**Background**

Datacentre operators feed critical loads from two independent supplies. They need a floor-standing static transfer switch cabinet that carries one load from either supply and changes over before the equipment notices. We build switchgear and expect to make 300 cabinets a year. Reliability matters more than price: this is a premium product.

**Goals**

- Carry 600 A continuously at 480 V, three phases and earth, 50 or 60 Hz.
- Transfer within a quarter of a cycle, without ever joining the supplies.
- If the controller fails, leave the load on its present supply.
- Provide a manual maintenance bypass. The two supplies' bypass paths must never be closed together, and the operator must be shielded from live parts.
- Allow power electronics and control boards to be replaced from the front with the load running, using hand tools. No such item may exceed 20 kg.
- Show status at standing eye height with the doors shut.

**Constraints**

- Space: 1,400 mm wide, 1,250 mm deep and 2,500 mm high, including everything that stands out. The front aisle is 1,000 mm. Doors must open at least 90 degrees. The back is reached only at installation.
- Mass: under 1,000 kg, moved by fork truck.
- Room: up to 35 °C, on a raised floor, with no cooling water. The site wants few parts that need scheduled replacement. Pipes overhead may drip occasionally.
- Protection: IP20.
- Site fault level: 30 kA.
- Anchored, it must withstand 1 g sideways. The floor anchors are M12.
- Source cables enter from above, load cables from below. There are two cables per phase, with NEMA two-hole lugs: 14.3 mm holes, 44.45 mm apart.
- Monitoring is by Ethernet.
- At this volume we can't pay for moulds or dedicated press tools. Fitters have ordinary hand tools and no clamping press.

**Design reasoning**

**Six stacks and five switches in one cabinet**

Each supply needs a thyristor path on each of three phases, so there are six stacks. Bypass needs five hand switches: two inputs, two bypasses and one output. A stack is two cells, one above the other, and takes 500 mm of height. Six in one column would need 3,000 mm, and I have 2,500. I could put three rows of stacks above the switches, but the top cells would then be lifted to about 2 m. I choose two bays side by side: stacks on the left in two columns and three rows, switches on the right. A laminate barrier stands between them and the busbars run behind.

A single door would be about 1,200 mm wide and would not open in a 1,000 mm aisle. Two leaves of 603.5 mm project about 580 mm at 90 degrees. Behind them hang two inner doors, so that the operator works the switches in front of a closed steel face. A 15 inch touchscreen sits in the left outer door, centred 1,516 mm above the floor.

**Carrying 600 A, and surviving 30 kA**

The bars are copper, 40 x 12 mm: 600 / 480 = 1.25 A/mm², or 1.8 beside a 12 mm hole. The rearmost bar of each joint is tapped, so every joint between bars is tightened from the front. Cable pads stand free on both sides, which gives each phase its two lugs.

Phase bars that cross the cabinet lie in planes 42 mm apart, with 30 mm of air between faces. A 30 kA fault peaks near 63 kA, and 2 x 10⁻⁷ x 63,000² / 0.042 gives 19 kN/m. Where they cross, the common bars span up to 220 mm between insulators. With built-in ends that is 76 N·m, or about 100 MPa at a 9 mm hole. The insulator between that span and the next, 170 mm long, takes 3.7 kN, and I trust it less than the copper. Two of the feed bars span 230 mm, which adds a tenth to the stress. The lengths that turn a corner run further between supports and are to be tested.

**Clamping a thyristor without a press**

Modules bolted to one plate are simpler to mount, but they cool from one side only. I use puck thyristors between two aluminium heat sinks. They need 22 kN, which is 12.7 MPa on a 47 mm pole, and the fitters have only spanners.

So the clamp measures itself. A hardened 42CrMo4 bar, 50 x 12 mm, is pulled down by two bolts 190 mm apart over a crowned pin. The pin stands 4.6 mm high and the washers under the bar's ends are 2.5 mm thick. When the ends nip the washers, the bar has bowed 2.1 mm, and its stiffness of about 10.5 kN/mm gives 22 kN. Standard washers vary by 0.2 mm, or 2.1 kN, so these must be sorted by thickness. The bending stress is 22,000 x 190 / 4 / 1,200 = 870 MPa, hence the hardening to 44 HRC. Laminate bushes keep the bolts and the steel yoke off the second sink.

Each sink weighs 8,830 mm² x 230 mm x 2.7 g/cm³ = 5.5 kg, and a complete cell about 14 kg. It slides onto two guide bolts and is held by screws from the front.

**Getting 2,800 W out**

At a 20 K rise, 2,800 / (1.2 x 1,000 x 20) = 0.117 m³/s. Fans would allow smaller sinks, but they wear out and the load would depend on them. There is room for convection, so I use no fans.

Air enters through the door grilles (0.077 m²), the foot of the rear panel (0.144) and the sill (0.048). It leaves through the cap (0.147) and the top of the rear panel (0.099). The supplies change columns from row to row, so the stack directly below a conducting one is idle. A tray hangs under the cap slots to catch drips, and the air passes round its rim. The rear feet keep the rear panel about 80 mm off a wall.

**A bypass that must not join the supplies**

Keys or electrical interlocks would work, but one sliding plate on the right inner door does it, while that door is shut, where the operator can see it. Its lower bar is 230 mm wide and the gap between the two bypass toggles is 200 mm, so it always blocks at least one. Moving it 20 mm frees one toggle. Its upper bar can pass only if the other supply's input toggle is already open. The closed bypass toggle then traps the plate.

**Control that fails quietly**

Twelve bought supplies work in four groups of three, each group fed from source 1, source 2 and the output. Gate boards take their orders by fibre and keep the last one if the fibre goes dark.

**Frame, skin and floor**

The frame is welded mainly from square and rectangular tube: 5 mm wall where panel screws are tapped into it, 3 mm elsewhere. Bolted profiles would save the jig but add joints that can loosen in transport. Three folded skids leave two fork openings, 305 x 76 mm.

Six S355 feet take the anchors. At 1,000 kg and 1 g, 9.8 kN x 1.12 m less 9.8 kN x 0.52 m leaves 5.9 kN·m, or about 2.3 kN of lift at a corner foot. With a 65 mm lever on the 100 x 6.35 mm section beside the slot, that is about 220 MPa, against 355.

**Making 300 a year**

Sheet parts are laser cut and folded, with an inside radius of one thickness (14.5 mm on the thicker feet). This needs no dedicated tools, but it does need relieved corners and holes clear of the bends. Busbars are cut, bent, drilled and silver plated. The heat sinks justify an extrusion die, which costs far less than a mould: 24 a cabinet is 7,200 a year. It is a dedicated tool all the same, so the buyer must agree to it. The display bezel and the fuse guards are routed from sheet, since a mould would not pay back. Switches, pucks, latches, screen, supplies and insulators are bought.

The frame is welded and coated first. Carriers follow, on floating holes so that they settle to the bars. Then come the load bars, the switches, the other busbars, risers, earth bars and barrier. Cells are clamped on the bench and slid in from the front. Inner doors, outer doors, sides, rear and cap close the cabinet.

**Against the brief**

- Current: the bars run at 1.25 A/mm². Temperature rise is to be tested. The cable between the two earth bars, about 50 mm², alone bears 30 kA for (143 x 50 / 30,000)² = 0.06 s; it must be thicker, or the site's breakers shown to clear sooner.
- Transfer time, separation of the supplies and behaviour on controller failure: to be tested.
- Fault of 30 kA: to be tested, the insulators above all. No fuse protects the pucks: their surge rating must first be checked against the 63 kA peak, and fuses or larger pucks added if it falls short.
- Size: met, within 1,400 x 1,250 x 2,500 mm. It is 1,229 mm wide over screw heads, 1,100 deep over the feet and 2,241 high. The source cables' glands stand above that, where 259 mm are left.
- Mass: met on paper. The program's figure is 814.7 kg, and adding up the pieces gives about 860, of 1,000 allowed; to be weighed.
- Cooling at 35 °C: to be tested. I estimate junctions at about 111 °C, of 125 allowed. There are no fans and no water. The supplies and the surge suppressor do age: their service lives must be got from the makers.
- IP20: met. The widest vent slot is 10 mm, against a 12.5 mm probe.
- Doors: met, at 110 degrees outer and 104 inner, against 90.
- Bypass: missed. The two paths are kept apart only with the right inner door shut. Opening that door takes the interlock plate away, and only the controller, which trips a wrongly closed switch, then guards against joining the supplies. A mechanical interlock that blocks the same combinations must be fixed to the switches or their pans, and stay there when the door opens; its fit around the toggles has to be worked out. The shut inner doors do shield the operator: the gaps round them are about 11 mm, and a finger is 12.
- Replacement with the load running: met for cells and control boards, at 14 kg or less of the 20 allowed, but missed for the voltage transformers. The fuse holders in the left bay stay live, so two fixed polycarbonate guards cover their terminals. Slots 6 mm wide let the wires through but no finger, and the handles between the guards stay free. The supplies beside them also carry 480 V while the holders are closed, so they must be bought with finger-safe terminals. The voltage transformers are in the right bay, behind the door that should stay shut. They must move to the left bay, under like guards, with fuse holders of their own to isolate them: on the supplies' holders, changing a supply would hide a source from the controller. Room has to be found for both.
- Status at eye height: met. The screen spans 1,402 to 1,630 mm, and standing eyes average about 1,510 to 1,630.
- Drips: missed. The tray covers every cap slot, but its folded corners are open and it has no drain. The corners must be sealed, and a drain led out clear of live parts. Water could creep under bare gland plates, so those in the cap lie on 2 mm rubber gaskets. The source cables need sealing glands in the site's cable sizes, which aren't in the model yet and must be packed with the cabinet; the installer drills the plates for them. These plates and the one in the floor are aluminium, because steel heats around a hole that only one phase passes.
- 1 g sideways: met by calculation for the feet. The welded frame is to be tested.
- Lugs, anchors, fork truck and Ethernet: met, with 14.29 mm holes 44.45 apart, 14 mm slots for M12, the two fork openings and RJ45 ports. The source lugs lie at the back, so those cables are landed with the rear panel off.
- Cost: not costed.

To the buyer: the model that follows lacks the bypass interlock that stays when the door opens, the voltage transformers' place in the left bay, and a sealed and drained drip tray. All three must be in it before the cabinet is released.

design.py (build123d, millimetres) builds the pieces and their assembly, and ends with product, the parts list, where each made piece names the folder of its shop programs. Its other words: bodies: what moves as one, the first standing still; joins: how the copies of a body hold; joints: a tree, each at 0 in the pose drawn; stops: copies that meet at the end of a range; loops: pins that close a linkage; cables: drawn only; order: each copy with the way it comes from, and how far; show: about six seconds of the product at work; bends: pressed aside as the other moves; yearly: how many are made in a year; spec: the ratings, loads, sizes and flows of such a product. Part 1 of 4:

FILE: design.py
"""Static transfer switch cabinet: 600 A, 480 V, three poles, two sources.

Left: six thyristor stacks of two cells, one stack for each source and phase. Right: five hand switches for isolation and bypass. Behind both: the busbars.
"""
from itertools import pairwise
from math import asin, atan2, degrees, hypot, radians, sqrt, tan

from build123d import *


# ---------------------------------------------------------------- sizes
WIDTH, HEIGHT = 1219, 2235
DEPTH = 940  # from the door faces at y = 0
SKIN, STRIP, RIB, PLATE, SLAB, LUG_T = 1.9, 2.28, 2.66, 3.42, 4.76, 6.35  # gauges; bends have an inside radius of one gauge
CORNER_GAP = 0.5  # between the flanges of a pan
CLEAR = {4: 4.5, 5: 5.5, 6: 6.6, 8: 9, 10: 11, 12: 13.5}  # clearance holes
FLOAT = 10  # M8 holes in whatever spans the welded frame, so that it settles to its busbars
RIVET_NUT, RIVET_HEAD, RIVET_THREAD = {8: (11, 14), 10: (13, 18)}, 1.5, 0.65  # hole and length as set; depth of the sunk head; the share that is threaded
CLINCH_HOLE, STANDOFF_HOLE = {4: 5.4, 5: 6.4}, 7.1  # for self-clinching nuts and M4 standoffs
WIDE_WASHER = {5: (5.3, 15, 1.2), 8: (8.4, 24, 2), 10: (10.5, 30, 2.5)}  # ISO 7093, wherever a head or nut of M5 or more clamps plastic
SIDES = (-1, 1)

# Base
FLOOR, BAND = 151, 46  # top of the sill; height of sill and cap
BEARER, BEARER_L = 44.45, 1200
SKID_W, SKID_H, TAB_H = 203, FLOOR - PLATE - BEARER, 58
SKID_X = (WIDTH - SKID_W) / 2
RECESS, BASE_RAIL_H = 22, 140
SILL_ROOM = 1.5  # at each end of a base rail, where the sill drops over it
POCKET_X, POCKET_H = SKID_X / 2, 76  # fork pockets
COVER_W, COVER_H, COVER_SCREW_X, COVER_SCREW_Z = 318, 97, 89, 88
FOOT_XS, FOOT_W, FOOT_H, FOOT_L, FOOT_R = (-521, 0, 521), 114, 62, 102, 14.5  # three more at the rear
FOOT_BOLT_X, FOOT_BOLT_Z, KEEP_SCREW_Z = 32, 35, 72
ANCHOR_SLOT, ANCHOR_Y = (30, 14), 68  # for M12 floor anchors
NUT_PLATE = (100, 70, 12)

# Frame
TUBE, WALL, POST_WALL, TUBE_ROUND = 50, 3, 5, 1.5  # posts and top rails are tapped M5; corner radius in walls
FRAME_X, FRONT, REAR, TOP = 607, 26, 936, HEIGHT - SKIN
POST_X, POST_TOP = FRAME_X - TUBE / 2, TOP - TUBE
POST_L, POST_Z = POST_TOP - FLOOR, (POST_TOP + FLOOR) / 2
FRAME_Y = (FRONT + REAR) / 2
UPRIGHT_Y, SIDE_UPRIGHT, CENTRE_UPRIGHT = 460, 30, 60
BAY_X, BAY_W, BAY_SCREW_X, BAY_SCREW_Z = 305, 600, 287, 60  # what spans a compartment between two uprights
MULLION_X, MULLION_LIP_X = 45, 64
CAP_SCREW_YS = (-380, 0, 380)
THRESHOLD, THRESHOLD_X = (480, 20, 8), 310  # closes the gap under an inner door to 11, and lets the stay pass

# Panels
PANEL_H, PANEL_Z = 2036, 1170
SEAM_Z, SEAM_Y, SEAM_PITCH = 1151.5, 41, 101.6  # the row of screws down each side's front edge
SEAM_ZS = [SEAM_Z + SEAM_PITCH * (k - 8.5) for k in range(18)]
CORNER_ZS = [SEAM_Z + z for z in (-984, -934, 934, 984)]
REAR_ZS = [SEAM_Z + 380 * (k - 2.5) for k in range(6)]
GLAND, GLAND_LAP, GLAND_SCREWS, GLAND_STUD = (200, 240), 20, (220, 260), (75, 95)
GASKET_T = 2  # under the cap's gland plates, as clamped
FLOOR_GLAND, TOP_GLANDS = (205, 320), [(180, 720), (430, 720)]  # under the load lugs, behind the stay's sweep; over each source's lugs
VENT, CAP_VENT = ((150, 10), (162, 20)), ((110, 5), (120, 10))  # slot and pitch
TRAY, TRAY_X, TRAY_DROP, TRAY_POSTS = (510, 740, 15), -290, 110, (400, 710)  # the drip tray hangs under all the cap's slots
CAP_VENTS = [((TRAY_X, 0), (4, 67))]  # middle and count of each field
REAR_VENTS = [((0, 340 - PANEL_Z), (6, 16)), ((0, 2000 - PANEL_Z), (6, 11))]  # inlet and outlet
FLOOR_VENTS = [((-POCKET_X, -200), (2, 16))]  # they draw from a raised floor

# Doors
DOOR_GAP, DOOR_H, DOOR_Z, DOOR_D = 7, 2025, 1170.5, 20
DOOR_W = FRAME_X - DOOR_GAP / 2
DOOR_X = FRAME_X - DOOR_W / 2
GRILLE_Z, GRILLE_GROUPS, GRILLE_PITCH, GRILLE_SLOT = 318, (7, 5), 48, (41, 9)
HINGE_ZS, NOTCH_H, DOOR_SWING = (350, 1052, 1754), 9, 110
KNUCKLE_D, KNUCKLE_L, PIN_D, PIN_L, PIN_PLAY, LUG_R = 16, 30, 8, 10, 0.5, 7.5
E_CLIP, GROOVE_W, DOOR_LIFT = (6, 12, 0.7), 0.75, 1.2  # DIN 6799; under its lug, it lets an inner door rise no more than this
PIVOT = RIB + KNUCKLE_D / 2  # from a door's face and edge to its hinge axis
HINGE_X = FRAME_X - PIVOT
STAY_W, STAY_COLLAR, STAY_PIN_L, STAY_Z = 14, 9, 8, DOOR_Z - DOOR_H / 2 + RIB  # a slotted stay stops each outer door
STAY_EYE, STAY_PIN = Vector(HINGE_X - 150, 12.5), Vector(380, 32)  # on the right door's lower flange, and on the sill
LATCH_X, LATCH_ZS = 69, (349, 1112, 1889)
LATCH_W, LATCH_L, LATCH_ABOVE, LATCH_R, LATCH_BASE, LATCH_TOP = 39, 85, 19, 6, 6, 14
LATCH_WELL, LATCH_HUB, LATCH_WINGS, LOCK_D, LOCK_BELOW = (27, 26), 19, (45, 23), 15, 46
BARREL_D, BARREL_FLATS, SPINDLE_D, SQUARE, GRIP = 22, 20, 12, 8, 36
CAM_L, CAM_W, CAM_SLOT, LATCH_PLAY = 38, 18, (-34, 22), 0.7  # the play outlasts the folds of door and mullion
CAM_RAMP, RAMP_ANGLE = 11, 20  # it draws in a door that stands 3 ajar
BUFFER, BUFFER_XS = (10, 19), (25, 58)  # rubber that presses each door, outer and inner, against its cams
NAMEPLATE, NAMEPLATE_AT = (252, 64, 0.76), (DOOR_X, 2037)
DANGER, DANGER_AT, SERVICE, SERVICE_AT = (83, 64, 0.3), [(-79, 1172), (62, 1172)], (80, 61, 0.3), (-77, 1007)

# Display
BEZEL, BEZEL_AT, BEZEL_R, BEVEL, BEVEL_ANGLE, BEVEL_R = (408, 415, 15), (-315, 1516), 8, 11, 30, 6
SCREEN = (304, 228)
SCREEN_R = 2.5
SPEAKER_AT, SPEAKER_HOLE, SPEAKER_PITCH = [(-96, 172), (96, 172)], 4, 6
LAMP_AT, LAMP, LAMP_D = (46, 173), (27, 25, 12), 16
PC_BODY, PC_FLANGE, PC_SCREWS, EAR_T = (326, 251, 46), (364, 280), (346, 240), 2
SPEAKER_D, SPEAKER_EAR_X, PILOT_D, PILOT_DEPTH = 40, 26, 3.3, 11
BRACKET, BRACKET_Z = (360, 130, 12), 1270

# Dead-front doors and interlock
INNER_Y, INNER_W, INNER_H, INNER_X, INNER_Z, INNER_HINGE_ZS = 53, 500, 2002, 299, 1171, (350, 1880)
INNER_HINGE_X, INNER_GRIP = INNER_X + INNER_W / 2 - PIVOT, DOOR_D + RIB + LATCH_PLAY
POST_R = TUBE_ROUND * POST_WALL
POST_CORNER = (FRAME_X - TUBE + POST_R - INNER_HINGE_X, INNER_Y + PIVOT - FRONT - POST_R)  # it stops the open door's face
INNER_SWING = 180 - degrees(asin((PIVOT + POST_R) / hypot(*POST_CORNER)) + atan2(POST_CORNER[1], POST_CORNER[0]))
INNER_LATCH_X, INNER_LATCH_Z = 88, 1350
WINDOW, WINDOW_Z, WINDOW_LAP, WINDOW_T = (300, 1420), 1270, 22, 4
WINDOW_SCREWS = [(x * 162, z) for x in SIDES for z in (-690, -230, 230, 690)]
PORT_ZS, PORT_HOLE, PORT_PITCH, PORT_COVER_D, PORT_PIVOT = (-570, -190, 190, 570), 6, 9, 104, 40
TOGGLE_WINDOW = (90, 110)
SLIDE_TRAVEL, SLIDE_BAR, SLIDE_RISE, SLIDE_STEM, KNOB_RISE = 20, 50, 20, 50, 80
SHOULDER_D, SHOULDER_L, WAVE_T, KNOB_STUD = 8, 3, 0.5, 10
SLIDE_SHOULDER, NYLON_T = 5, 1.6  # the slide runs on nylon under three springs of 15 N, and moves with about 17 N

# Switches
ROW_ZS = (1600, 1100, 600)  # input, bypass, output; and the stacks of phases A, B, C
COLUMN_PITCH, POLE_PITCH = 230, 70
COLUMN_XS = [BAY_X + s * COLUMN_PITCH / 2 for s in SIDES]
POLE_XS = [x + k * POLE_PITCH for x in COLUMN_XS for k in (-1, 0, 1)]
SWITCH_AT = [(x, z) for z in ROW_ZS[:2] for x in COLUMN_XS] + [(COLUMN_XS[1], ROW_ZS[2])]
SWITCH, SWITCH_BASE, ESCUTCHEON = (210, 268, 144), 60, (100, 120, 152)
SWITCH_SCREWS = [(x * 35, z * 85) for x in SIDES for z in SIDES]
TOGGLE, TOGGLE_PIVOT, THROW = (30, 14, 85), 100, 30
TERMINAL_Z, TERMINAL_T = 157, 10
PAN_Y, PAN_W, PAN_H, PAN_STUD_Z, LUG_BAY = 210, 520, 200, 70, (250, 135)
RISER_BRACKET_Z, RISER_BRACKET_H, RISER_SCREW_Z = 1785, 70, 20
PAN_D = UPRIGHT_Y - PAN_Y
BARRIER_T, BARRIER_YS, BARRIER_ZS, BARRIER_SCREW_YS = 6, (82, 445), (155, 2180), (260, 400)
BARRIER_X, PASS_D, PASS_AT = BAY_X - PAN_W / 2, 40, [(120, 2090), (130, 250)]

# Thyristor stacks
STACK_XS, CELL_Z = (-411, -179), 120  # both columns pass the open inner door; a cell is one puck between two sinks, 14 kg
SINK_L, SINK_D, SINK_BASE, SINK_H, SINK_FOOT, SINK_FLANGE = 230, 300, 15, 75, 100, 10
FIN_T, FIN_FIRST, FIN_PITCH, FINS = 4, 34, 18, 6
PUCK_D, PUCK_POLE, PUCK_H, PUCK_HOLE, SEAT_W, SEAT = 75, 47, 26, 3.6, 50, 0.5
SINK_X = PUCK_H / 2 - SEAT
LAMINATE_T, STACK_PLATE_H = 20, 180
PAD_X, MOUNT_Z, POST_HOLE_X, POST_HOLE_Z = 100, 55, 70, 100
GUIDE_Z, PAD_Z = CELL_Z - MOUNT_Z, CELL_Z + MOUNT_Z  # a cell slides onto two guide bolts, and is held by four screws
SPRING_BAR, YOKE, TIE_Z, BUSH_D, BUSH_FLANGE = (220, 50, 12), (220, 32, 12), 95, 20, (36, 13)
GAUGE_WASHER, SPRING_BOW = (13, 24, 2.5), 2.1  # the bar has bowed to 22 kN (870 MPa) when its ends nip these washers
BUSH_BORE, BUSH_L = 12.5, 2 * (SINK_X + SINK_BASE) - 2
CENTRE_PIN_D, CENTRE_PIN_HEAD, CENTRE_PIN_CROWN, CENTRE_PIN_PROUD = 8, (20, GAUGE_WASHER[2] + SPRING_BOW), (8, 1), 1.3

BAR_W, BAR_T, BAR_END, FLAT_R, EDGE_R, JOG, HOOK, SINK_TIE_W = 40, 12, 20, 20, 80, 60, 90, 80
INSULATOR, CONE_T = 30, 2.5
BUS_HOLE, BUS_TAP, SENSE_TAP, SENSE_AT = 12, 10, 6, 29  # the rearmost bar of a joint is tapped, so all joints are tightened from the front
BAR_Y = PAN_Y - INSULATOR - BAR_T / 2  # the bars that lie behind the switch terminals
PLATE_FRONT = UPRIGHT_Y - LAMINATE_T
SINK_REAR = PLATE_FRONT - BAR_T
STACK_Y = SINK_REAR - SINK_D / 2
PLANE_PITCH = INSULATOR + BAR_T
PLANE_YS = [UPRIGHT_Y + TUBE + INSULATOR + BAR_T / 2 + k * PLANE_PITCH for k in range(4)]
PLANES = {"frame": -1, "1A": 0, "2A": 0, "C": 0, "1B": 1, "B": 1, "2B": 2, "A": 2, "1C": 3, "2C": 3}  # feed bars by source and phase, common bars by phase
RISER_BRACKET_Y = UPRIGHT_Y + TUBE + PAN_D
RISER_Y = RISER_BRACKET_Y - PLATE - INSULATOR - BAR_T / 2
FEED_ZS, COMMON_Z = (1700, 1635), 500
FEED_HOOK_Z, COMMON_HOOK_Z = ROW_ZS[0] + TERMINAL_Z + HOOK, ROW_ZS[2] - TERMINAL_Z - HOOK
PAD_ZS = (ROW_ZS[0] - PAD_Z, ROW_ZS[1] - PAD_Z, ROW_ZS[2] + PAD_Z)
SOURCE_Z, LOAD_Z = (ROW_ZS[0] + ROW_ZS[1]) / 2, (ROW_ZS[1] + ROW_ZS[2]) / 2
LINK_REACH, TIE_STEPS = ROW_ZS[0] - SOURCE_Z - TERMINAL_Z, (58, 0, -58)
LUG_HOLE, LUG_PITCH = 14.29, 44.45  # NEMA two-hole lug pad: 9/16 inch holes, 1 3/4 inch apart
SOURCE_LUG_Z, LOAD_LUG_Z, SOURCE_CT_Z, LOAD_CT_Z, SURGE_TAP_Z = 1900, 570, 1520, 725, 640
CT, CT_PLAY, FUSE_TAP = (62, 50, 34), 2, (16, 60, SENSE_TAP, 10)
CLEAT, HOOK_CLEAT_Y, RISER_CLEAT_YS, RISER_CLEAT_Z = (180, 40, LAMINATE_T), 400, (330, 640), 1700
INNER_PAD_XS = (STACK_XS[0] + PAD_X, STACK_XS[1] - PAD_X)
OUTER_PAD_XS = (STACK_XS[0] - PAD_X, STACK_XS[1] + PAD_X)
BRACES = [  # x, z, and what a row of insulators ties together there, from front to rear
    (0, FEED_ZS[0], "frame 1A 1B 1C"), (-250, FEED_ZS[0], "1A 1C"), (0, FEED_ZS[1], "frame 2A 2B 2C"), (230, FEED_ZS[1], "2A 2B 2C"),
    (OUTER_PAD_XS[0], 1530, "1A 2B 1C"), (OUTER_PAD_XS[0], 1300, "2B 1C"), (OUTER_PAD_XS[0], 1060, "2B 1C"),
    (OUTER_PAD_XS[1], 1530, "2A 1B 2C"), (OUTER_PAD_XS[1], 1300, "1B 2C"), (OUTER_PAD_XS[1], 1060, "1B 2C"),
    (0, COMMON_Z, "frame C B A"), (220, COMMON_Z, "C B A"), (-170, COMMON_Z, "C B A"), (INNER_PAD_XS[1], 780, "B A"),
]

# Controls
LOW_PANEL_Z, HIGH_PANEL_Z, CONTROL_PANEL_H = 255, 2085, 170
CONTROL_PAN_Y, CONTROL_PAN_Z = 170, HIGH_PANEL_Z - 2 * BAY_SCREW_Z  # the stacks' hot air rises behind its face, cool air before it
RAIL_L, RAIL_SCREW_XS, SHORT_RAIL_L, SHORT_RAIL_SCREW_XS = 560, (-250, 0, 250), 250, (-110, 110)
SHORT_RAIL_X, CONTROL_BOARD_X = 120, -135
RAIL_W, RAIL_H, RAIL_BACK, RAIL_T = 35, 7.5, 27, 1  # EN 60715 top-hat rail
SUPPLY, FUSE_HOLDER, UNIT_GAP, ROUTER, GATEWAY = (32, 125, 102), (53, 80, 60), 0.5, (36, 110, 70), (25, 90, 60)
CONTACTS, TRANSFORMER, TRANSDUCER = (108, 90, 60), (90, 90, 85), (27, 80, 70)
GUARD, GUARD_Y, GUARD_SLOT, GUARD_POST, GUARD_POST_AT, FUSE_POLE = (158, 38, 4), 37, 6, 70, (45, 47), 17  # one guard over each end of the fuse holders; their handles stay free
SURGE, SURGE_EAR_X, SURGE_EAR_T = (72, 80, 66), 50, 3
BOARD_T, BOARD_MARGIN, BOARD_R, BOARD_POST, BOARD_HOLE, FIBRE_PEG = 2, 8, 3, 20, 4.3, 2.5
GATE_HOLES, CONTROL_HOLES, DOOR_HOLES = (2 * POST_HOLE_X, 2 * POST_HOLE_Z), (200, 120), (130, 80)
GATE_PLUGS = {"power": (-45, -92), "fibre": (40, -95), "gate 1": (-35, 92), "gate 2": (35, 92)}
CONTROL_PLUGS = {"power": (-82, -54), "link": (88, -25)} | {f"sense {k}": (58 * (k - 1), 56) for k in range(3)} | {f"fibre {k}": (24 * k - 48, -54) for k in range(6)}
DOOR_PLUGS = {"power": (-45, -36), "screen": (-42, 38), "audio": (-10, 38), "speaker 1": (20, 38), "speaker 2": (45, 38)}
SNUBBER, THERMOSTAT = (110, 50, 35), (16, 14, 4, 8)
SENSOR, SENSOR_X, SENSOR_Z, SENSOR_SCREW_Z = (14, 30, 15), 30, 2120, 22
SENSOR_BASE, SENSOR_OUTLET = (14, 60, 4), 8
CLIP, CLIP_WALL, CLIP_X, CLIP_Y, CLIP_ZS = (20, 12, 9), 1.5, (-520, -545), 60, (1840, 1400)  # under the header, and on the left door

# Earthing
EARTH_BAR, EARTH_ZS = (BAY_W, 80, 8), (440, 2060)  # one at the load's cable entry, one at the sources'
EARTH_LUG_XS, STRAP_TAPS, BOND_TAPS = (-55, 0, 55), (-240, -140, 200, 240), (-100, 110, 150)
STUD_Z, STUD_X, STUD_L, BOND_STUD_L, STAR_T, STRAP_Y = 2130, 480, 12, 20, 0.8, 560

UP, DOWN = (Align.CENTER, Align.CENTER, Align.MIN), (Align.CENTER, Align.CENTER, Align.MAX)


# ---------------------------------------------------------------- features
def corners(width, height, x=0, y=0):
    return [(x + i * width / 2, y + j * height / 2) for i in SIDES for j in SIDES]


def drill(points, d, depth, plane=Plane.XY):
    """Round holes that go into the piece from a plane."""
    with Locations(plane), Locations(*points):
        Cylinder(d / 2, depth, align=DOWN, mode=Mode.SUBTRACT)


def rivet_holes(points, d, depth, plane=Plane.XY):
    """Countersunk seats for rivet nuts."""
    hole = RIVET_NUT[d][0]
    drill(points, hole, depth, plane)
    with Locations(plane), Locations(*points):
        Cone(hole / 2, hole / 2 + RIVET_HEAD, RIVET_HEAD, align=DOWN, mode=Mode.SUBTRACT)


def block(xs, ys, zs, mode=Mode.ADD):
    with Locations((min(xs), min(ys), min(zs))):
        Box(*(abs(b - a) for a, b in (xs, ys, zs)), align=Align.MIN, mode=mode)


def rod(d, z0, z1, mode=Mode.ADD):
    with Locations((0, 0, z0)):
        Cylinder(d / 2, abs(z1 - z0), align=UP if z1 > z0 else DOWN, mode=mode)


def fold(points, t, length, plane, radius=None):
    """Sheet folded along a centre line on a plane, reaching equally to both sides of it."""
    with BuildSketch(plane) as section:
        with BuildLine():
            FilletPolyline(points, radius=(radius or t) + t / 2)
        trace(line_width=t)
    extrude(section.sketch, amount=length / 2, both=True)


def channel(width, depth, t, lip=0):
    """Centre line of a channel that hangs from y = 0, by its outside sizes; with lips, a top hat."""
    x, end = (width - t) / 2, -depth + (t / 2 if lip else 0)
    half = [(x, -t / 2), (x, end)] + ([(width / 2 + lip, end)] if lip else [])
    return [(-x, y) for x, y in reversed(half)] + half


def pan(width, height, depth, t):
    """A face on z = 0 with four flanges folded down; those along x close the corners."""
    fold(channel(width, depth, t), t, height - 4 * t, Plane.XZ)
    fold(channel(height, depth, t), t, width - 4 * t, Plane.YZ)
    for s in SIDES:
        block((-width / 2, width / 2), (s * height / 2, s * (height / 2 - t)), (-depth, -3 * t))
        reach = height / 2 - t - CORNER_GAP
        block((s * width / 2, s * (width / 2 - t)), (-reach, reach), (-depth, -3 * t))


def flat(width, height, t, radius=3):
    """A plate with its face on z = 0."""
    with BuildSketch() as outline:
        RectangleRounded(width, height, radius)
    extrude(outline.sketch, amount=-t)


def tube(width, height, length, wall=WALL):
    with BuildSketch() as section:
        RectangleRounded(width, height, TUBE_ROUND * wall)
        RectangleRounded(width - 2 * wall, height - 2 * wall, (TUBE_ROUND - 1) * wall, mode=Mode.SUBTRACT)
    extrude(section.sketch, amount=length / 2, both=True)


def wall_plane(way, distance):
    """The side of an upright tube that looks along way; its y is the tube's length."""
    return Plane(Vector(way) * distance, Vector(0, 0, 1).cross(Vector(way)), way)


def vents(fields, slot, pitch):
    for middle, count in fields:
        with Locations(middle), GridLocations(*pitch, *count):
            Box(*slot, PLATE, align=DOWN, mode=Mode.SUBTRACT)


def grille(door_z):
    """Groups of three slots, turned alternately."""
    columns, rows = GRILLE_GROUPS
    groups = [Pos((i - columns // 2) * GRILLE_PITCH, GRILLE_Z - door_z + (j - rows // 2) * GRILLE_PITCH) * Rot(0, 0, 90 * ((i + j) % 2))
              for i in range(columns) for j in range(rows)]
    with Locations(*groups), GridLocations(0, GRILLE_PITCH / 3, 1, 3):
        Box(*GRILLE_SLOT, RIB, align=DOWN, mode=Mode.SUBTRACT)


def gland_openings(*places):
    with Locations(*[(x, y - DEPTH / 2) for x, y in places]):
        Box(*GLAND, PLATE, align=DOWN, mode=Mode.SUBTRACT)
        with GridLocations(*GLAND_SCREWS, 2, 2):
            Cylinder(CLINCH_HOLE[4] / 2, PLATE, align=DOWN, mode=Mode.SUBTRACT)

def door_leaf(side, width, height, middle, hinge_zs, notch, latches):
    """A door pan with hinge notches and latch holes; middle and latches are places on the cabinet's front."""
    pan(width, height, DOOR_D, RIB)
    with BuildSketch() as double_d:  # quarter-turn latch cut-out, 22.5 x 20.2
        with Locations(*[(side * (x - middle[0]), z - middle[1]) for x, z in latches]):
            add(barrel_section(BARREL_D + 0.5, BARREL_FLATS + 0.2))
    extrude(double_d.sketch, amount=-RIB, mode=Mode.SUBTRACT)
    with Locations(*[(side * width / 2, z - middle[1]) for z in hinge_zs]):
        Box(2 * notch, NOTCH_H, DOOR_D, align=DOWN, mode=Mode.SUBTRACT)


def outer_leaf(side):
    door_leaf(side, DOOR_W, DOOR_H, (DOOR_X, DOOR_Z), HINGE_ZS, 2 * RIB, [(LATCH_X, z) for z in LATCH_ZS])
    drill([(side * (STAY_EYE.X - DOOR_X), -STAY_EYE.Y)], CLINCH_HOLE[5], RIB, wall_plane((0, -1, 0), DOOR_H / 2))


def inner_leaf(side):
    door_leaf(side, INNER_W, INNER_H, (INNER_X, INNER_Z), INNER_HINGE_ZS, PIVOT + 1, [(INNER_LATCH_X, INNER_LATCH_Z)])


def barrel_section(d, flats):
    with BuildSketch() as section:
        Circle(d / 2)
        Rectangle(flats, d, mode=Mode.INTERSECT)
    return section.sketch

# ---------------------------------------------------------------- base and frame
def make_skid():
    with BuildPart() as skid:
        fold(channel(SKID_W, SKID_H, PLATE), PLATE, DEPTH - 2 * (RECESS + PLATE), Plane.XZ)
        for s in SIDES:
            block((s * SKID_W / 2, s * (SKID_W / 2 - PLATE)), (-DEPTH / 2, DEPTH / 2), (-SKID_H, TAB_H - SKID_H))
    return skid.part


FOOT_BOLTS = [(x + s * FOOT_BOLT_X, FOOT_BOLT_Z) for x in FOOT_XS for s in SIDES]
KEEP_SCREWS = [(x, KEEP_SCREW_Z) for x, _ in FOOT_BOLTS]
COVER_SCREWS = [(s * POCKET_X + k * COVER_SCREW_X, COVER_SCREW_Z) for s in SIDES for k in SIDES]


def make_base_rail():
    with BuildPart() as rail:
        with BuildSketch():
            Rectangle(WIDTH - 2 * PLATE - 0.4, BASE_RAIL_H, align=(Align.CENTER, Align.MIN))
            with Locations((-POCKET_X, 0), (POCKET_X, 0)):
                Rectangle(SKID_X - SKID_W + 2 * PLATE + 0.4, 2 * POCKET_H, mode=Mode.SUBTRACT)
            with Locations(*[(s * WIDTH / 2, BASE_RAIL_H) for s in SIDES]):
                Rectangle(2 * (PLATE + SILL_ROOM), 2 * (BASE_RAIL_H - SKID_H), mode=Mode.SUBTRACT)
        extrude(amount=-PLATE)
        drill(FOOT_BOLTS, CLEAR[12], PLATE)
        drill(KEEP_SCREWS, CLEAR[8], PLATE)
        rivet_holes(COVER_SCREWS, 8, PLATE)
    return rail.part


def make_fork_cover():
    with BuildPart() as cover:
        with BuildSketch():
            Rectangle(COVER_W, COVER_H, align=(Align.CENTER, Align.MIN))
            with Locations((-COVER_W / 2, 0), (COVER_W / 2, 0)):
                Rectangle(COVER_W - (SKID_X - SKID_W) + 2, 2 * (TAB_H + 1), mode=Mode.SUBTRACT)
        extrude(amount=-SKIN)
        drill([(s * COVER_SCREW_X, COVER_SCREW_Z) for s in SIDES], CLEAR[8], SKIN)
    return cover.part


def make_foot():
    with BuildPart() as foot:
        fold([(-LUG_T / 2, FOOT_H), (-LUG_T / 2, LUG_T / 2), (-FOOT_L, LUG_T / 2)], LUG_T, FOOT_W, Plane.YZ, FOOT_R)
        fillet(foot.edges().filter_by(Axis.Y).group_by(Axis.Z)[-1], 4)
        drill([(s * FOOT_BOLT_X, FOOT_BOLT_Z) for s in SIDES], CLEAR[12], LUG_T, Plane.XZ.offset(LUG_T))
        with BuildSketch():
            with Locations((0, -ANCHOR_Y)):
                SlotOverall(*ANCHOR_SLOT, rotation=90)
        extrude(amount=LUG_T, mode=Mode.SUBTRACT)
    return foot.part


def make_nut_plate():
    rise = (KEEP_SCREW_Z - FOOT_BOLT_Z) / 2
    with BuildPart() as plate:
        Box(*NUT_PLATE, align=DOWN)
        drill([(s * FOOT_BOLT_X, -rise) for s in SIDES], 12, NUT_PLATE[2])
        drill([(s * FOOT_BOLT_X, rise) for s in SIDES], 8, NUT_PLATE[2])
    return plate.part


def make_bearer():
    with BuildPart() as bearer:
        tube(BEARER, BEARER, BEARER_L)
    return bearer.part


def make_sill():
    with BuildPart() as sill:
        pan(WIDTH, DEPTH, BAND, PLATE)
        gland_openings(FLOOR_GLAND)
        vents(FLOOR_VENTS, *VENT)
    return sill.part


def make_threshold():
    with BuildPart() as threshold:
        Box(*THRESHOLD, align=UP)
    return threshold.part


def make_front_post(side):
    outside, across = wall_plane((side, 0, 0), TUBE / 2), side * (SEAM_Y - FRONT - TUBE / 2)
    with BuildPart() as post:
        tube(TUBE, TUBE, POST_L, POST_WALL)
        drill([(across, z - POST_Z) for z in SEAM_ZS], 5, POST_WALL, outside)
        rivet_holes([(across, z - POST_Z) for z in CORNER_ZS], 10, POST_WALL, outside)
    return post.part


def make_rear_post():
    with BuildPart() as post:
        tube(TUBE, TUBE, POST_L, POST_WALL)
        for way in ((1, 0, 0), (0, 1, 0)):
            drill([(0, z - POST_Z) for z in REAR_ZS], 5, POST_WALL, wall_plane(way, TUBE / 2))
    return post.part


def upright(width, front_xs, rear_holes):
    tube(width, TUBE, POST_L)
    levels = {z + s * BAY_SCREW_Z - POST_Z for z in (*ROW_ZS, LOW_PANEL_Z, CONTROL_PAN_Z, HIGH_PANEL_Z) for s in SIDES}
    rivet_holes([(x, z) for x in front_xs for z in levels], 8, WALL, wall_plane((0, -1, 0), TUBE / 2))
    rear_holes = rear_holes + [(front_xs[-1], RISER_BRACKET_Z + s * RISER_SCREW_Z) for s in SIDES]
    rivet_holes([(-x, z - POST_Z) for x, z in rear_holes], 8, WALL, wall_plane((0, 1, 0), TUBE / 2))


def make_side_upright():
    with BuildPart() as post:
        upright(SIDE_UPRIGHT, [0], [])
    return post.part


def make_centre_upright():
    with BuildPart() as post:
        upright(CENTRE_UPRIGHT, [s * (BAY_X - BAY_SCREW_X) for s in SIDES], [(0, z) for z in (*FEED_ZS, COMMON_Z)])
    return post.part


def make_top_rail():
    with BuildPart() as rail:
        tube(TUBE, TUBE, REAR - FRONT, POST_WALL)
        drill([(0, y) for y in CAP_SCREW_YS], 5, POST_WALL, wall_plane((0, 1, 0), TUBE / 2))
    return rail.part


def make_header():
    with BuildPart() as rail:
        tube(TUBE, TUBE, 2 * (FRAME_X - TUBE))
    return rail.part


def make_centre_rail():
    with BuildPart() as rail:
        tube(CENTRE_UPRIGHT, TUBE, REAR - FRONT - 2 * TUBE)
    return rail.part


def make_mullion():
    """Its face stops the outer doors, its slots take their cams, and its lips stop and latch the inner doors."""
    with BuildPart() as mullion:
        fold(channel(2 * MULLION_X, INNER_Y + RIB, RIB, MULLION_LIP_X - MULLION_X), RIB, POST_L, Plane.XZ)
        for z in LATCH_ZS:
            block((-MULLION_X, MULLION_X), [z + end - POST_Z for end in CAM_SLOT], (DOOR_D - GRIP + LATCH_PLAY, DOOR_D - GRIP - SLAB - 2), Mode.SUBTRACT)
        drill(corners(2 * SENSOR_X, 2 * SENSOR_SCREW_Z, 0, SENSOR_Z - POST_Z), CLINCH_HOLE[4], RIB)
        drill([(s * SENSOR_X, SENSOR_Z - POST_Z) for s in SIDES], SENSOR_OUTLET, RIB)
    return mullion.part


def make_door_lug():
    """It leans inward at 45 degrees, clear of the door's notch up to 140 degrees of swing."""
    reach, flank = FRONT - PIVOT, LUG_R / sqrt(2)
    with BuildPart() as lug:
        with BuildSketch():
            Circle(LUG_R)
            Polygon((flank, flank), (2 * flank - reach, reach), (-2 * flank - reach, reach), (-flank, -flank), align=None)
            Circle(PIN_D / 2, mode=Mode.SUBTRACT)
        extrude(amount=LUG_T / 2, both=True)
    return lug.part


def make_inner_lug():
    """It reaches round the inner door's edge from the back of the post."""
    seat, throat, back, heel, toe = FRONT + TUBE - INNER_Y - PIVOT, 16, 34, 26, 55
    with BuildPart() as lug:
        with BuildSketch():
            Circle(LUG_R)
            Polygon((-LUG_R, 0), (LUG_R, 0), (LUG_R, throat), (heel, throat), (heel, seat), (toe, seat), (toe, back), (-LUG_R, back), align=None)
            Circle(PIN_D / 2, mode=Mode.SUBTRACT)
        extrude(amount=LUG_T / 2, both=True)
    return lug.part


# ---------------------------------------------------------------- panels and doors
def make_cap():
    with BuildPart() as cap:
        pan(WIDTH, DEPTH, BAND, SKIN)
        gland_openings(*TOP_GLANDS)
        drill([(s * POST_X, FRAME_Y - DEPTH / 2 + y) for s in SIDES for y in CAP_SCREW_YS], CLEAR[6], SKIN)
        drill(corners(*TRAY_POSTS, TRAY_X), CLEAR[5], SKIN)
        vents(CAP_VENTS, *CAP_VENT)
    return cap.part


def make_drip_tray():
    """It catches what falls through the cap; the air goes round its rim."""
    with BuildPart() as tray:
        pan(*TRAY, SKIN)
        drill(corners(*TRAY_POSTS), CLEAR[5], SKIN)
    return tray.part


def make_gland_gasket():
    with BuildPart() as gasket:
        flat(GLAND[0] + 2 * GLAND_LAP, GLAND[1] + 2 * GLAND_LAP, GASKET_T)
        Box(*GLAND, GASKET_T, align=DOWN, mode=Mode.SUBTRACT)
        drill(corners(*GLAND_SCREWS), CLEAR[4], GASKET_T)
    return gasket.part


def make_gland_plate():
    with BuildPart() as plate:
        flat(GLAND[0] + 2 * GLAND_LAP, GLAND[1] + 2 * GLAND_LAP, SKIN)
        drill(corners(*GLAND_SCREWS), CLEAR[4], SKIN)
    return plate.part


SIDE_SCREWS = [(SEAM_Y, z) for z in SEAM_ZS] + [(REAR - TUBE / 2, z) for z in REAR_ZS]


def make_side_panel():
    with BuildPart() as panel:
        flat(REAR - FRONT, PANEL_H, SKIN)
        drill([(y - FRAME_Y, z - PANEL_Z) for y, z in SIDE_SCREWS], CLEAR[6], SKIN)
        drill([(SEAM_Y - FRAME_Y, z - PANEL_Z) for z in CORNER_ZS], CLEAR[10], SKIN)
    return panel.part


def make_rear_panel():
    with BuildPart() as panel:
        flat(2 * FRAME_X, PANEL_H, SKIN)
        drill([(s * POST_X, z - PANEL_Z) for s in SIDES for z in REAR_ZS], CLEAR[6], SKIN)
        vents(REAR_VENTS, *VENT)
    return panel.part


BEZEL_SCREWS = corners(*PC_SCREWS) + [(x + s * SPEAKER_EAR_X, z) for x, z in SPEAKER_AT for s in SIDES]


def make_right_door():
    with BuildPart() as door:
        outer_leaf(1)
        grille(DOOR_Z)
    return door.part


def make_left_door():
    display = Plane((BEZEL_AT[0] + DOOR_X, BEZEL_AT[1] - DOOR_Z, 0))
    with BuildPart() as door:
        outer_leaf(-1)
        with BuildSketch(display):
            Rectangle(PC_BODY[0] + 1, PC_BODY[1] + 1)
        extrude(amount=-RIB, mode=Mode.SUBTRACT)
        drill(BEZEL_SCREWS, CLEAR[4], RIB, display)
        drill(SPEAKER_AT, SPEAKER_D - 6, RIB, display)
        drill([LAMP_AT], LAMP_D + 0.5, RIB, display)
        grille(DOOR_Z)
    return door.part


def weld_pin(collar, length):
    with BuildPart() as pin:
        rod(KNUCKLE_D, 0, collar)
        rod(PIN_D - PIN_PLAY, 0, -length)
        chamfer(pin.edges().sort_by(Axis.Z)[0], 1)
    return pin.part


def make_hinge_pin():
    """The knuckle lies in the door's corner, its shoulder rides on the lug, and its groove takes a clip under the lug."""
    with BuildPart() as pin:
        add(weld_pin(KNUCKLE_L, PIN_L))
        with BuildSketch(Plane.XY.offset(-LUG_T - DOOR_LIFT)):
            Circle(PIN_D / 2)
            Circle(E_CLIP[0] / 2, mode=Mode.SUBTRACT)
        extrude(amount=-GROOVE_W, mode=Mode.SUBTRACT)
    return pin.part


def make_stay_pin():
    """It stands on the sill; the stay drops over it when the door is hung."""
    return weld_pin(STAY_COLLAR, STAY_PIN_L)


def make_door_stay():
    """The far end of its slot meets the pin at the door's full swing."""
    hinge = Vector(HINGE_X, PIVOT)
    eye_open = hinge + (STAY_EYE - hinge).rotate(Axis.Z, DOOR_SWING)
    near, far = (STAY_PIN - STAY_EYE).length - 5, (STAY_PIN - eye_open).length - PIN_PLAY / 2
    with BuildPart() as stay:
        with BuildSketch():
            SlotCenterPoint((far / 2 + 2, 0), (0, 0), STAY_W)
            SlotCenterPoint(((near + far) / 2, 0), (far, 0), PIN_D, mode=Mode.SUBTRACT)
            Circle(SHOULDER_D / 2 + 0.15, mode=Mode.SUBTRACT)
        extrude(amount=STRIP)
    return stay.part


def make_cam():
    with BuildPart() as cam:
        with BuildSketch():
            SlotCenterPoint(((CAM_L - CAM_W / 2) / 2, 0), (0, 0), CAM_W)
            Rectangle(SQUARE + 0.2, SQUARE + 0.2, mode=Mode.SUBTRACT)
        extrude(amount=-SLAB)
        with BuildSketch(Plane.XZ):
            Polygon((CAM_L - CAM_RAMP, 0), (CAM_L, -CAM_RAMP * tan(radians(RAMP_ANGLE))), (CAM_L, 0), align=None)
        extrude(amount=CAM_W, both=True, mode=Mode.SUBTRACT)
    return cam.part


def make_label(width, height, t):
    with BuildPart() as label:
        flat(width, height, t, 2)
    return label.part


def make_nameplate():
    return make_label(*NAMEPLATE)


SPEAKER_HOLES = [(x + i * SPEAKER_PITCH, z + j * SPEAKER_PITCH) for x, z in SPEAKER_AT for i in range(-2, 3) for j in (-1, 0, 1) if abs(i) + abs(j) < 3]


def make_bezel():
    width, height, t = BEZEL
    run = BEVEL + 5  # the bevel runs out past the corners
    with BuildPart() as bezel:
        flat(width + 2 * (run - BEVEL), height + 2 * (run - BEVEL), t, BEVEL_R + run)
        face = bezel.faces().sort_by(Axis.Z)[-1]
        chamfer(face.edges(), run, run * tan(radians(BEVEL_ANGLE)), reference=face)
        with BuildSketch():
            RectangleRounded(width, height, BEZEL_R)
            RectangleRounded(*SCREEN, SCREEN_R, mode=Mode.SUBTRACT)
        extrude(amount=-t, mode=Mode.INTERSECT)
        drill(SPEAKER_HOLES, SPEAKER_HOLE, t)
        drill([LAMP_AT], LAMP_D + 0.5, t)
        floor = Plane.XY.offset(PILOT_DEPTH - t)
        drill(BEZEL_SCREWS, PILOT_D, PILOT_DEPTH, floor)
        with Locations(floor), Locations(*BEZEL_SCREWS):
            Cone(PILOT_D / 2, 0, 0.3 * PILOT_D, align=UP, mode=Mode.SUBTRACT)
    return bezel.part


def make_door_bracket():
    """It stiffens the left door under the display and carries the door board."""
    with BuildPart() as bracket:
        fold(channel(BRACKET[1], BRACKET[2], SKIN), SKIN, BRACKET[0], Plane.YZ)
        drill(corners(*DOOR_HOLES), STANDOFF_HOLE, SKIN)
    return bracket.part


def make_left_inner_door():
    window = Plane((0, WINDOW_Z - INNER_Z, 0))
    with BuildPart() as door:
        inner_leaf(-1)
        with BuildSketch(window):
            RectangleRounded(*WINDOW, 10)
        extrude(amount=-RIB, mode=Mode.SUBTRACT)
        drill(WINDOW_SCREWS, CLEAR[5], RIB, window)
        grille(INNER_Z)
    return door.part


SLIDE_Z = ROW_ZS[1] + SLIDE_RISE
SLIDE_GUIDES = [(-40, 0), (40, 0), (0, ROW_ZS[0] - ROW_ZS[1])]


def make_right_inner_door():
    with BuildPart() as door:
        inner_leaf(1)
        with BuildSketch():
            with Locations(*[(x - INNER_X, z - INNER_Z) for x, z in SWITCH_AT]):
                RectangleRounded(*TOGGLE_WINDOW, 4)
        extrude(amount=-RIB, mode=Mode.SUBTRACT)
        drill(SLIDE_GUIDES, CLINCH_HOLE[5], RIB, Plane((BAY_X - INNER_X, SLIDE_Z - INNER_Z, 0)))
        grille(INNER_Z)
    return door.part


def make_interlock_slide():
    """Its lower bar frees one bypass toggle only when its upper bar has passed over the other source's open input toggle."""
    rise = SLIDE_GUIDES[2][1]
    with BuildPart() as slide:
        with BuildSketch() as outline:
            Rectangle(COLUMN_PITCH, SLIDE_BAR)
            Rectangle(SLIDE_STEM, rise, align=(Align.CENTER, Align.MIN))
            with Locations((0, rise)):
                Rectangle(COLUMN_PITCH - TOGGLE[0] - 14, SLIDE_BAR)
            fillet(outline.vertices(), 3)
            with Locations(*SLIDE_GUIDES):
                SlotOverall(2 * SLIDE_TRAVEL + SHOULDER_D, SHOULDER_D + 0.3, mode=Mode.SUBTRACT)
        extrude(amount=-STRIP)
        drill([(0, KNOB_RISE)], 5, STRIP)
    return slide.part


PORT_HOLES = [(i * PORT_PITCH, z + j * PORT_PITCH) for z in PORT_ZS for i in range(-2, 3) for j in range(-2, 3) if abs(i * j) < 4]


def make_window():
    with BuildPart() as window:
        flat(WINDOW[0] + 2 * WINDOW_LAP, WINDOW[1] + 2 * WINDOW_LAP, WINDOW_T, 6)
        drill(WINDOW_SCREWS, CLEAR[6], WINDOW_T)  # room for the plastic to grow
        drill([(0, z + PORT_PIVOT) for z in PORT_ZS], CLEAR[5], WINDOW_T)
        drill(PORT_HOLES, PORT_HOLE, WINDOW_T)
    return window.part


def make_port_cover():
    with BuildPart() as cover:
        rod(PORT_COVER_D, 0, -STRIP)
        drill([(0, PORT_PIVOT)], SHOULDER_D + 0.3, STRIP)
    return cover.part


# ---------------------------------------------------------------- inside: carriers
BAY_SCREWS, RISER_SCREWS = corners(2 * BAY_SCREW_X, 2 * BAY_SCREW_Z), corners(2 * BAY_SCREW_X, 2 * RISER_SCREW_Z)
GUIDES = [(x + BAY_X, s * GUIDE_Z) for x in OUTER_PAD_XS + INNER_PAD_XS for s in SIDES]
CONTROL_PAN_D = UPRIGHT_Y - CONTROL_PAN_Y

def top_hat(depth, height, screws):
    """A carrier whose lips are screwed to two uprights."""
    fold(channel(PAN_W, depth, PLATE, (BAY_W - PAN_W) / 2), PLATE, height, Plane.XZ)
    drill(screws, FLOAT, PLATE, Plane.XY.offset(PLATE - depth))


def switch_seats(columns):
    top_hat(PAN_D, PAN_H, BAY_SCREWS)
    drill([(x - BAY_X + i, j) for x in columns for i, j in SWITCH_SCREWS], CLEAR[6], PLATE)
    rivet_holes([(0, PAN_Y - y) for y in BARRIER_SCREW_YS], 8, PLATE, wall_plane((-1, 0, 0), PAN_W / 2))


def make_switch_pan():
    with BuildPart() as carrier:
        switch_seats(COLUMN_XS)
    return carrier.part


def make_output_pan():
    """It carries the output switch and the load bars, and is cut away behind their lugs."""
    with BuildPart() as carrier:
        switch_seats(COLUMN_XS[1:])
        rivet_holes([(x - BAY_X, PAN_STUD_Z) for x in POLE_XS[:3]], 8, PLATE)
        with BuildSketch():
            with Locations((COLUMN_XS[0] - BAY_X, -PAN_H / 2)):
                RectangleRounded(LUG_BAY[0], 2 * LUG_BAY[1], 10)
        extrude(amount=-PLATE, mode=Mode.SUBTRACT)
    return carrier.part

def make_riser_bracket():
    """It holds the source risers just under their lug pads, which stand free on both sides."""
    with BuildPart() as carrier:
        top_hat(PAN_D, RISER_BRACKET_H, RISER_SCREWS)
        rivet_holes([(x - BAY_X, 0) for x in POLE_XS], 8, PLATE, -Plane.XY.offset(-PLATE))
    return carrier.part


def make_control_pan():
    with BuildPart() as carrier:
        top_hat(CONTROL_PAN_D, PAN_H, BAY_SCREWS)
        drill([(SHORT_RAIL_X + x, 0) for x in SHORT_RAIL_SCREW_XS], 4, PLATE)
        drill(corners(*CONTROL_HOLES, CONTROL_BOARD_X), STANDOFF_HOLE, PLATE)
    return carrier.part


def make_stack_plate():
    with BuildPart() as plate:
        flat(BAY_W, STACK_PLATE_H, LAMINATE_T)
        drill(BAY_SCREWS, FLOAT, LAMINATE_T)
        drill(GUIDES, CLEAR[10], LAMINATE_T)
    return plate.part


BARRIER_SCREWS = [(y, z) for y in BARRIER_SCREW_YS for z in ROW_ZS]
BARRIER_AT = (sum(BARRIER_YS) / 2, sum(BARRIER_ZS) / 2)


def make_barrier():
    origin = Plane((-BARRIER_AT[0], -BARRIER_AT[1], 0))
    with BuildPart() as barrier:
        flat(BARRIER_YS[1] - BARRIER_YS[0], BARRIER_ZS[1] - BARRIER_ZS[0], BARRIER_T)
        drill(BARRIER_SCREWS, CLEAR[8], BARRIER_T, origin)
        drill(PASS_AT, PASS_D, BARRIER_T, origin)
    return barrier.part


def make_control_panel():
    with BuildPart() as panel:
        flat(BAY_W, CONTROL_PANEL_H, SLAB)
        drill(BAY_SCREWS, FLOAT, SLAB)
        drill([(x, 0) for x in RAIL_SCREW_XS], 4, SLAB)
        drill(corners(2 * GUARD_POST_AT[0], 2 * GUARD_POST_AT[1]), 4, SLAB)  # for the fuse guards; spare in the right bay
    return panel.part


def make_fuse_guard():
    """It covers the terminals along one end of the fuse holders; its slots let the wires through, but no finger."""
    width, height, t = GUARD
    terminal = FUSE_HOLDER[1] / 2 - 10 - GUARD_Y
    with BuildPart() as guard:
        flat(width, height, t)
        with BuildSketch():
            with Locations(*[(k * FUSE_PITCH + j * FUSE_POLE, height / 2) for k in (-1, 0, 1) for j in (-1, 0, 1)]):
                SlotOverall(height - 2 * terminal + GUARD_SLOT, GUARD_SLOT, rotation=90)
        extrude(amount=-t, mode=Mode.SUBTRACT)
        drill([(s * GUARD_POST_AT[0], GUARD_POST_AT[1] - GUARD_Y) for s in SIDES], CLEAR[4], t)
    return guard.part


def make_board(holes, pegs=()):
    with BuildPart() as board:
        with BuildSketch():
            RectangleRounded(holes[0] + 2 * BOARD_MARGIN, holes[1] + 2 * BOARD_MARGIN, BOARD_R)
        extrude(amount=BOARD_T)
        top = Plane.XY.offset(BOARD_T)
        drill(corners(*holes), BOARD_HOLE, BOARD_T, top)
        if pegs:
            drill(pegs, FIBRE_PEG, BOARD_T, top)
    return board.part


def make_gate_board():
    return make_board(GATE_HOLES)


def make_control_board():
    return make_board(CONTROL_HOLES, [at for name, at in CONTROL_PLUGS.items() if "fibre" in name])


def make_door_board():
    return make_board(DOOR_HOLES)


# ---------------------------------------------------------------- inside: thyristor stacks
def sink_section():
    """The extrusion: puck face on x = 0, a clamp channel between the fins, and a mounting foot at the back."""
    edge = SINK_D / 2
    ribs = [(s * (FIN_FIRST + k * FIN_PITCH), FIN_T, SINK_H) for s in SIDES for k in range(FINS)]
    ribs += [(SINK_FLANGE / 2 - edge, SINK_FLANGE, SINK_H), (edge - SINK_FLANGE / 2, SINK_FLANGE, SINK_FOOT)]
    with BuildSketch() as section:
        Rectangle(SINK_BASE, SINK_D, align=(Align.MIN, Align.CENTER))
        for y, t, reach in ribs:
            with Locations((0, y)):
                Rectangle(reach, t, align=(Align.MIN, Align.CENTER))
    return section.sketch


def make_heat_sink():
    puck_face, rear = wall_plane((-1, 0, 0), 0), wall_plane((0, 1, 0), SINK_D / 2)
    with BuildPart() as sink:
        extrude(sink_section(), amount=SINK_L / 2, both=True)
        block((0, SEAT), (-SINK_D / 2, SINK_D / 2), (-SEAT_W / 2, SEAT_W / 2), Mode.SUBTRACT)
        drill([(0, 0)], CENTRE_PIN_D, SINK_BASE, puck_face)
        drill([(0, s * TIE_Z) for s in SIDES], BUSH_D, SINK_BASE, puck_face)
        drill([(SINK_X - PAD_X, k * MOUNT_Z) for k in (-1, 0, 1)], BUS_HOLE, SINK_FLANGE, rear)
        drill([(POST_HOLE_X - SINK_X, k * POST_HOLE_Z) for k in (-1, 0, 1)], 4, SINK_FLANGE, wall_plane((0, -1, 0), SINK_D / 2))
    return sink.part


def make_centre_pin():
    """The spring bar rocks on its crown, over the puck's axis, and its tip centres the puck."""
    seat, (head, height), (land, drop) = SEAT - SINK_BASE, CENTRE_PIN_HEAD, CENTRE_PIN_CROWN
    with BuildPart() as pin:
        rod(head, 0, height)
        top = pin.faces().sort_by(Axis.Z)[-1]
        chamfer(top.edges(), (head - land) / 2, drop, reference=top)
        rod(CENTRE_PIN_D - 0.1, 0, seat + 1)
        rod(PUCK_HOLE - 0.2, seat + 1, seat - CENTRE_PIN_PROUD)
    return pin.part


def make_bush():
    """It sleeves a tie bolt through both sinks, and holds the yoke off the second."""
    with BuildPart() as bush:
        rod(BUSH_FLANGE[0], 0, BUSH_FLANGE[1])
        rod(BUSH_D - 0.3, 0, -BUSH_L)
        rod(BUSH_BORE, BUSH_FLANGE[1], -BUSH_L, Mode.SUBTRACT)
    return bush.part


def make_clamp_bar(size, hole):
    with BuildPart() as bar:
        Box(*size, align=DOWN)
        drill([(s * TIE_Z, 0) for s in SIDES], hole, size[2])
    return bar.part


def make_spring_bar():
    """Drawn straight, as it is before the bolts bow it"""
    return make_clamp_bar(SPRING_BAR, CLEAR[12])


def make_yoke():
    return make_clamp_bar(YOKE, 12)


def make_rail(width, xs):
    """It lies on the stack plate, carries a stack's upper and lower sinks, and joins them; a bent bar behind it shares one end screw."""
    holes = [(x, s * z) for x in xs for s in SIDES for z in (GUIDE_Z, CELL_Z, PAD_Z)]
    pad = (xs[-1], -PAD_Z)
    with BuildPart() as rail:
        Box(width, 2 * (PAD_Z + BAR_END), BAR_T, align=DOWN)
        drill([at for at in holes if at != pad], BUS_TAP, BAR_T)
        drill([pad], BUS_HOLE, BAR_T)
    return rail.part


def make_sink_rail():
    return make_rail(BAR_W, [0])


def make_sink_tie():
    return make_rail(SINK_TIE_W, [x - sum(INNER_PAD_XS) / 2 for x in INNER_PAD_XS])


# ---------------------------------------------------------------- inside: busbars
def bar_runs(route):
    """Each straight of a bar that starts with its width along x: its section's plane, its length, and the way and radius of the next bend."""
    points = [Vector(p) for p in route]
    ways = [(b - a).normalized() for a, b in pairwise(points)]
    across, before = Vector(1, 0, 0), 0
    for a, b, way, toward in zip(points, points[1:], ways, ways[1:] + [None]):
        edgewise = round(toward.dot(across)) if toward else 0
        radius = EDGE_R if edgewise else FLAT_R if toward else 0
        yield Plane(a + way * before, across, way), (b - a).length - before - radius, toward, radius
        across, before = way * -edgewise if edgewise else across, radius


def make_bent_bar(route, holes, cleats):
    """A bar bent along a route, about the route's start; holes are (x, y, z, d), along y; cleats are the places of upright M8 holes."""
    start = Vector(route[0])
    with BuildPart() as bar:
        for plane, length, toward, radius in bar_runs([Vector(p) - start for p in route]):
            with BuildSketch(plane):
                Rectangle(BAR_W, BAR_T)
            extrude(amount=length)
            if toward:
                with BuildSketch(plane.offset(length)):
                    Rectangle(BAR_W, BAR_T)
                revolve(axis=Axis(plane.offset(length).origin + toward * radius, plane.z_dir.cross(toward)), revolution_arc=90)
        for *at, d in holes:
            with Locations(Vector(at) - start):
                Cylinder(d / 2, BAR_T, rotation=(90, 0, 0), mode=Mode.SUBTRACT)
        with Locations(*[Vector(at) - start for at in cleats]):
            Cylinder(8 / 2, BAR_T, mode=Mode.SUBTRACT)
    return bar.part


def stack_route(name, way, pole_x, hook_z, run_z, x, z):
    """From a switch terminal round the pan, across the cabinet in the bar's own plane, and to a stack's pad at x, z; way is 1 over the top, -1 underneath."""
    terminal_z, plane_y, y = hook_z - way * HOOK, PLANE_YS[PLANES[name]], PLATE_FRONT + BAR_T / 2
    route = [(pole_x, BAR_Y, terminal_z - way * BAR_END), (pole_x, BAR_Y, hook_z), (pole_x, plane_y, hook_z), (pole_x, plane_y, run_z),
             (x, plane_y, run_z), (x, plane_y, z + way * JOG), (x, y, z + way * JOG), (x, y, z - way * BAR_END)]
    braced = [(i, plane_y, k, 8 if bars.split()[0] == name else CLEAR[8]) for i, k, bars in BRACES if name in bars.split()]
    return route, [(pole_x, BAR_Y, terminal_z, BUS_TAP), *braced, (x, y, z, BUS_TAP)], [(pole_x, HOOK_CLEAT_Y, hook_z)]


def column(source, phase):
    """The stacks are staggered, so that none that conducts stands right over another."""
    return (source + phase) % 2


def feed_route(source, phase):
    name = f"{source + 1}{'ABC'[phase]}"
    return stack_route(name, 1, POLE_XS[3 * source + phase], FEED_HOOK_Z, FEED_ZS[source], OUTER_PAD_XS[column(source, phase)], PAD_ZS[phase])


def common_route(phase):
    return stack_route("ABC"[phase], -1, POLE_XS[3 + phase], COMMON_HOOK_Z, COMMON_Z, INNER_PAD_XS[1], PAD_ZS[phase])


def riser_route():
    y, z, end = BAR_Y + BAR_T, SOURCE_Z + JOG, SOURCE_LUG_Z + LUG_PITCH / 2 + BAR_END
    holes = [(0, y, SOURCE_Z, BUS_TAP), (0, RISER_Y, RISER_CLEAT_Z, 8), (0, RISER_Y, RISER_BRACKET_Z, CLEAR[8])]
    holes += [(0, RISER_Y, SOURCE_LUG_Z + s * LUG_PITCH / 2, LUG_HOLE) for s in SIDES]
    return [(0, y, SOURCE_Z - BAR_END), (0, y, z), (0, RISER_Y, z), (0, RISER_Y, end)], holes, [(0, at, z) for at in RISER_CLEAT_YS]


def make_feed_bar(source, phase):
    return make_bent_bar(*feed_route(source, phase))


def make_common_bar(phase):
    return make_bent_bar(*common_route(phase))


def make_source_riser():
    return make_bent_bar(*riser_route())


def make_straight_bar(holes):
    """A bar along y with its face on z = 0; holes are (y, d)."""
    with BuildPart() as bar:
        block((-BAR_W / 2, BAR_W / 2), (min(holes)[0] - BAR_END, max(holes)[0] + BAR_END), (-BAR_T, 0))
        for y, d in holes:
            drill([(0, y)], d, BAR_T)
    return bar.part
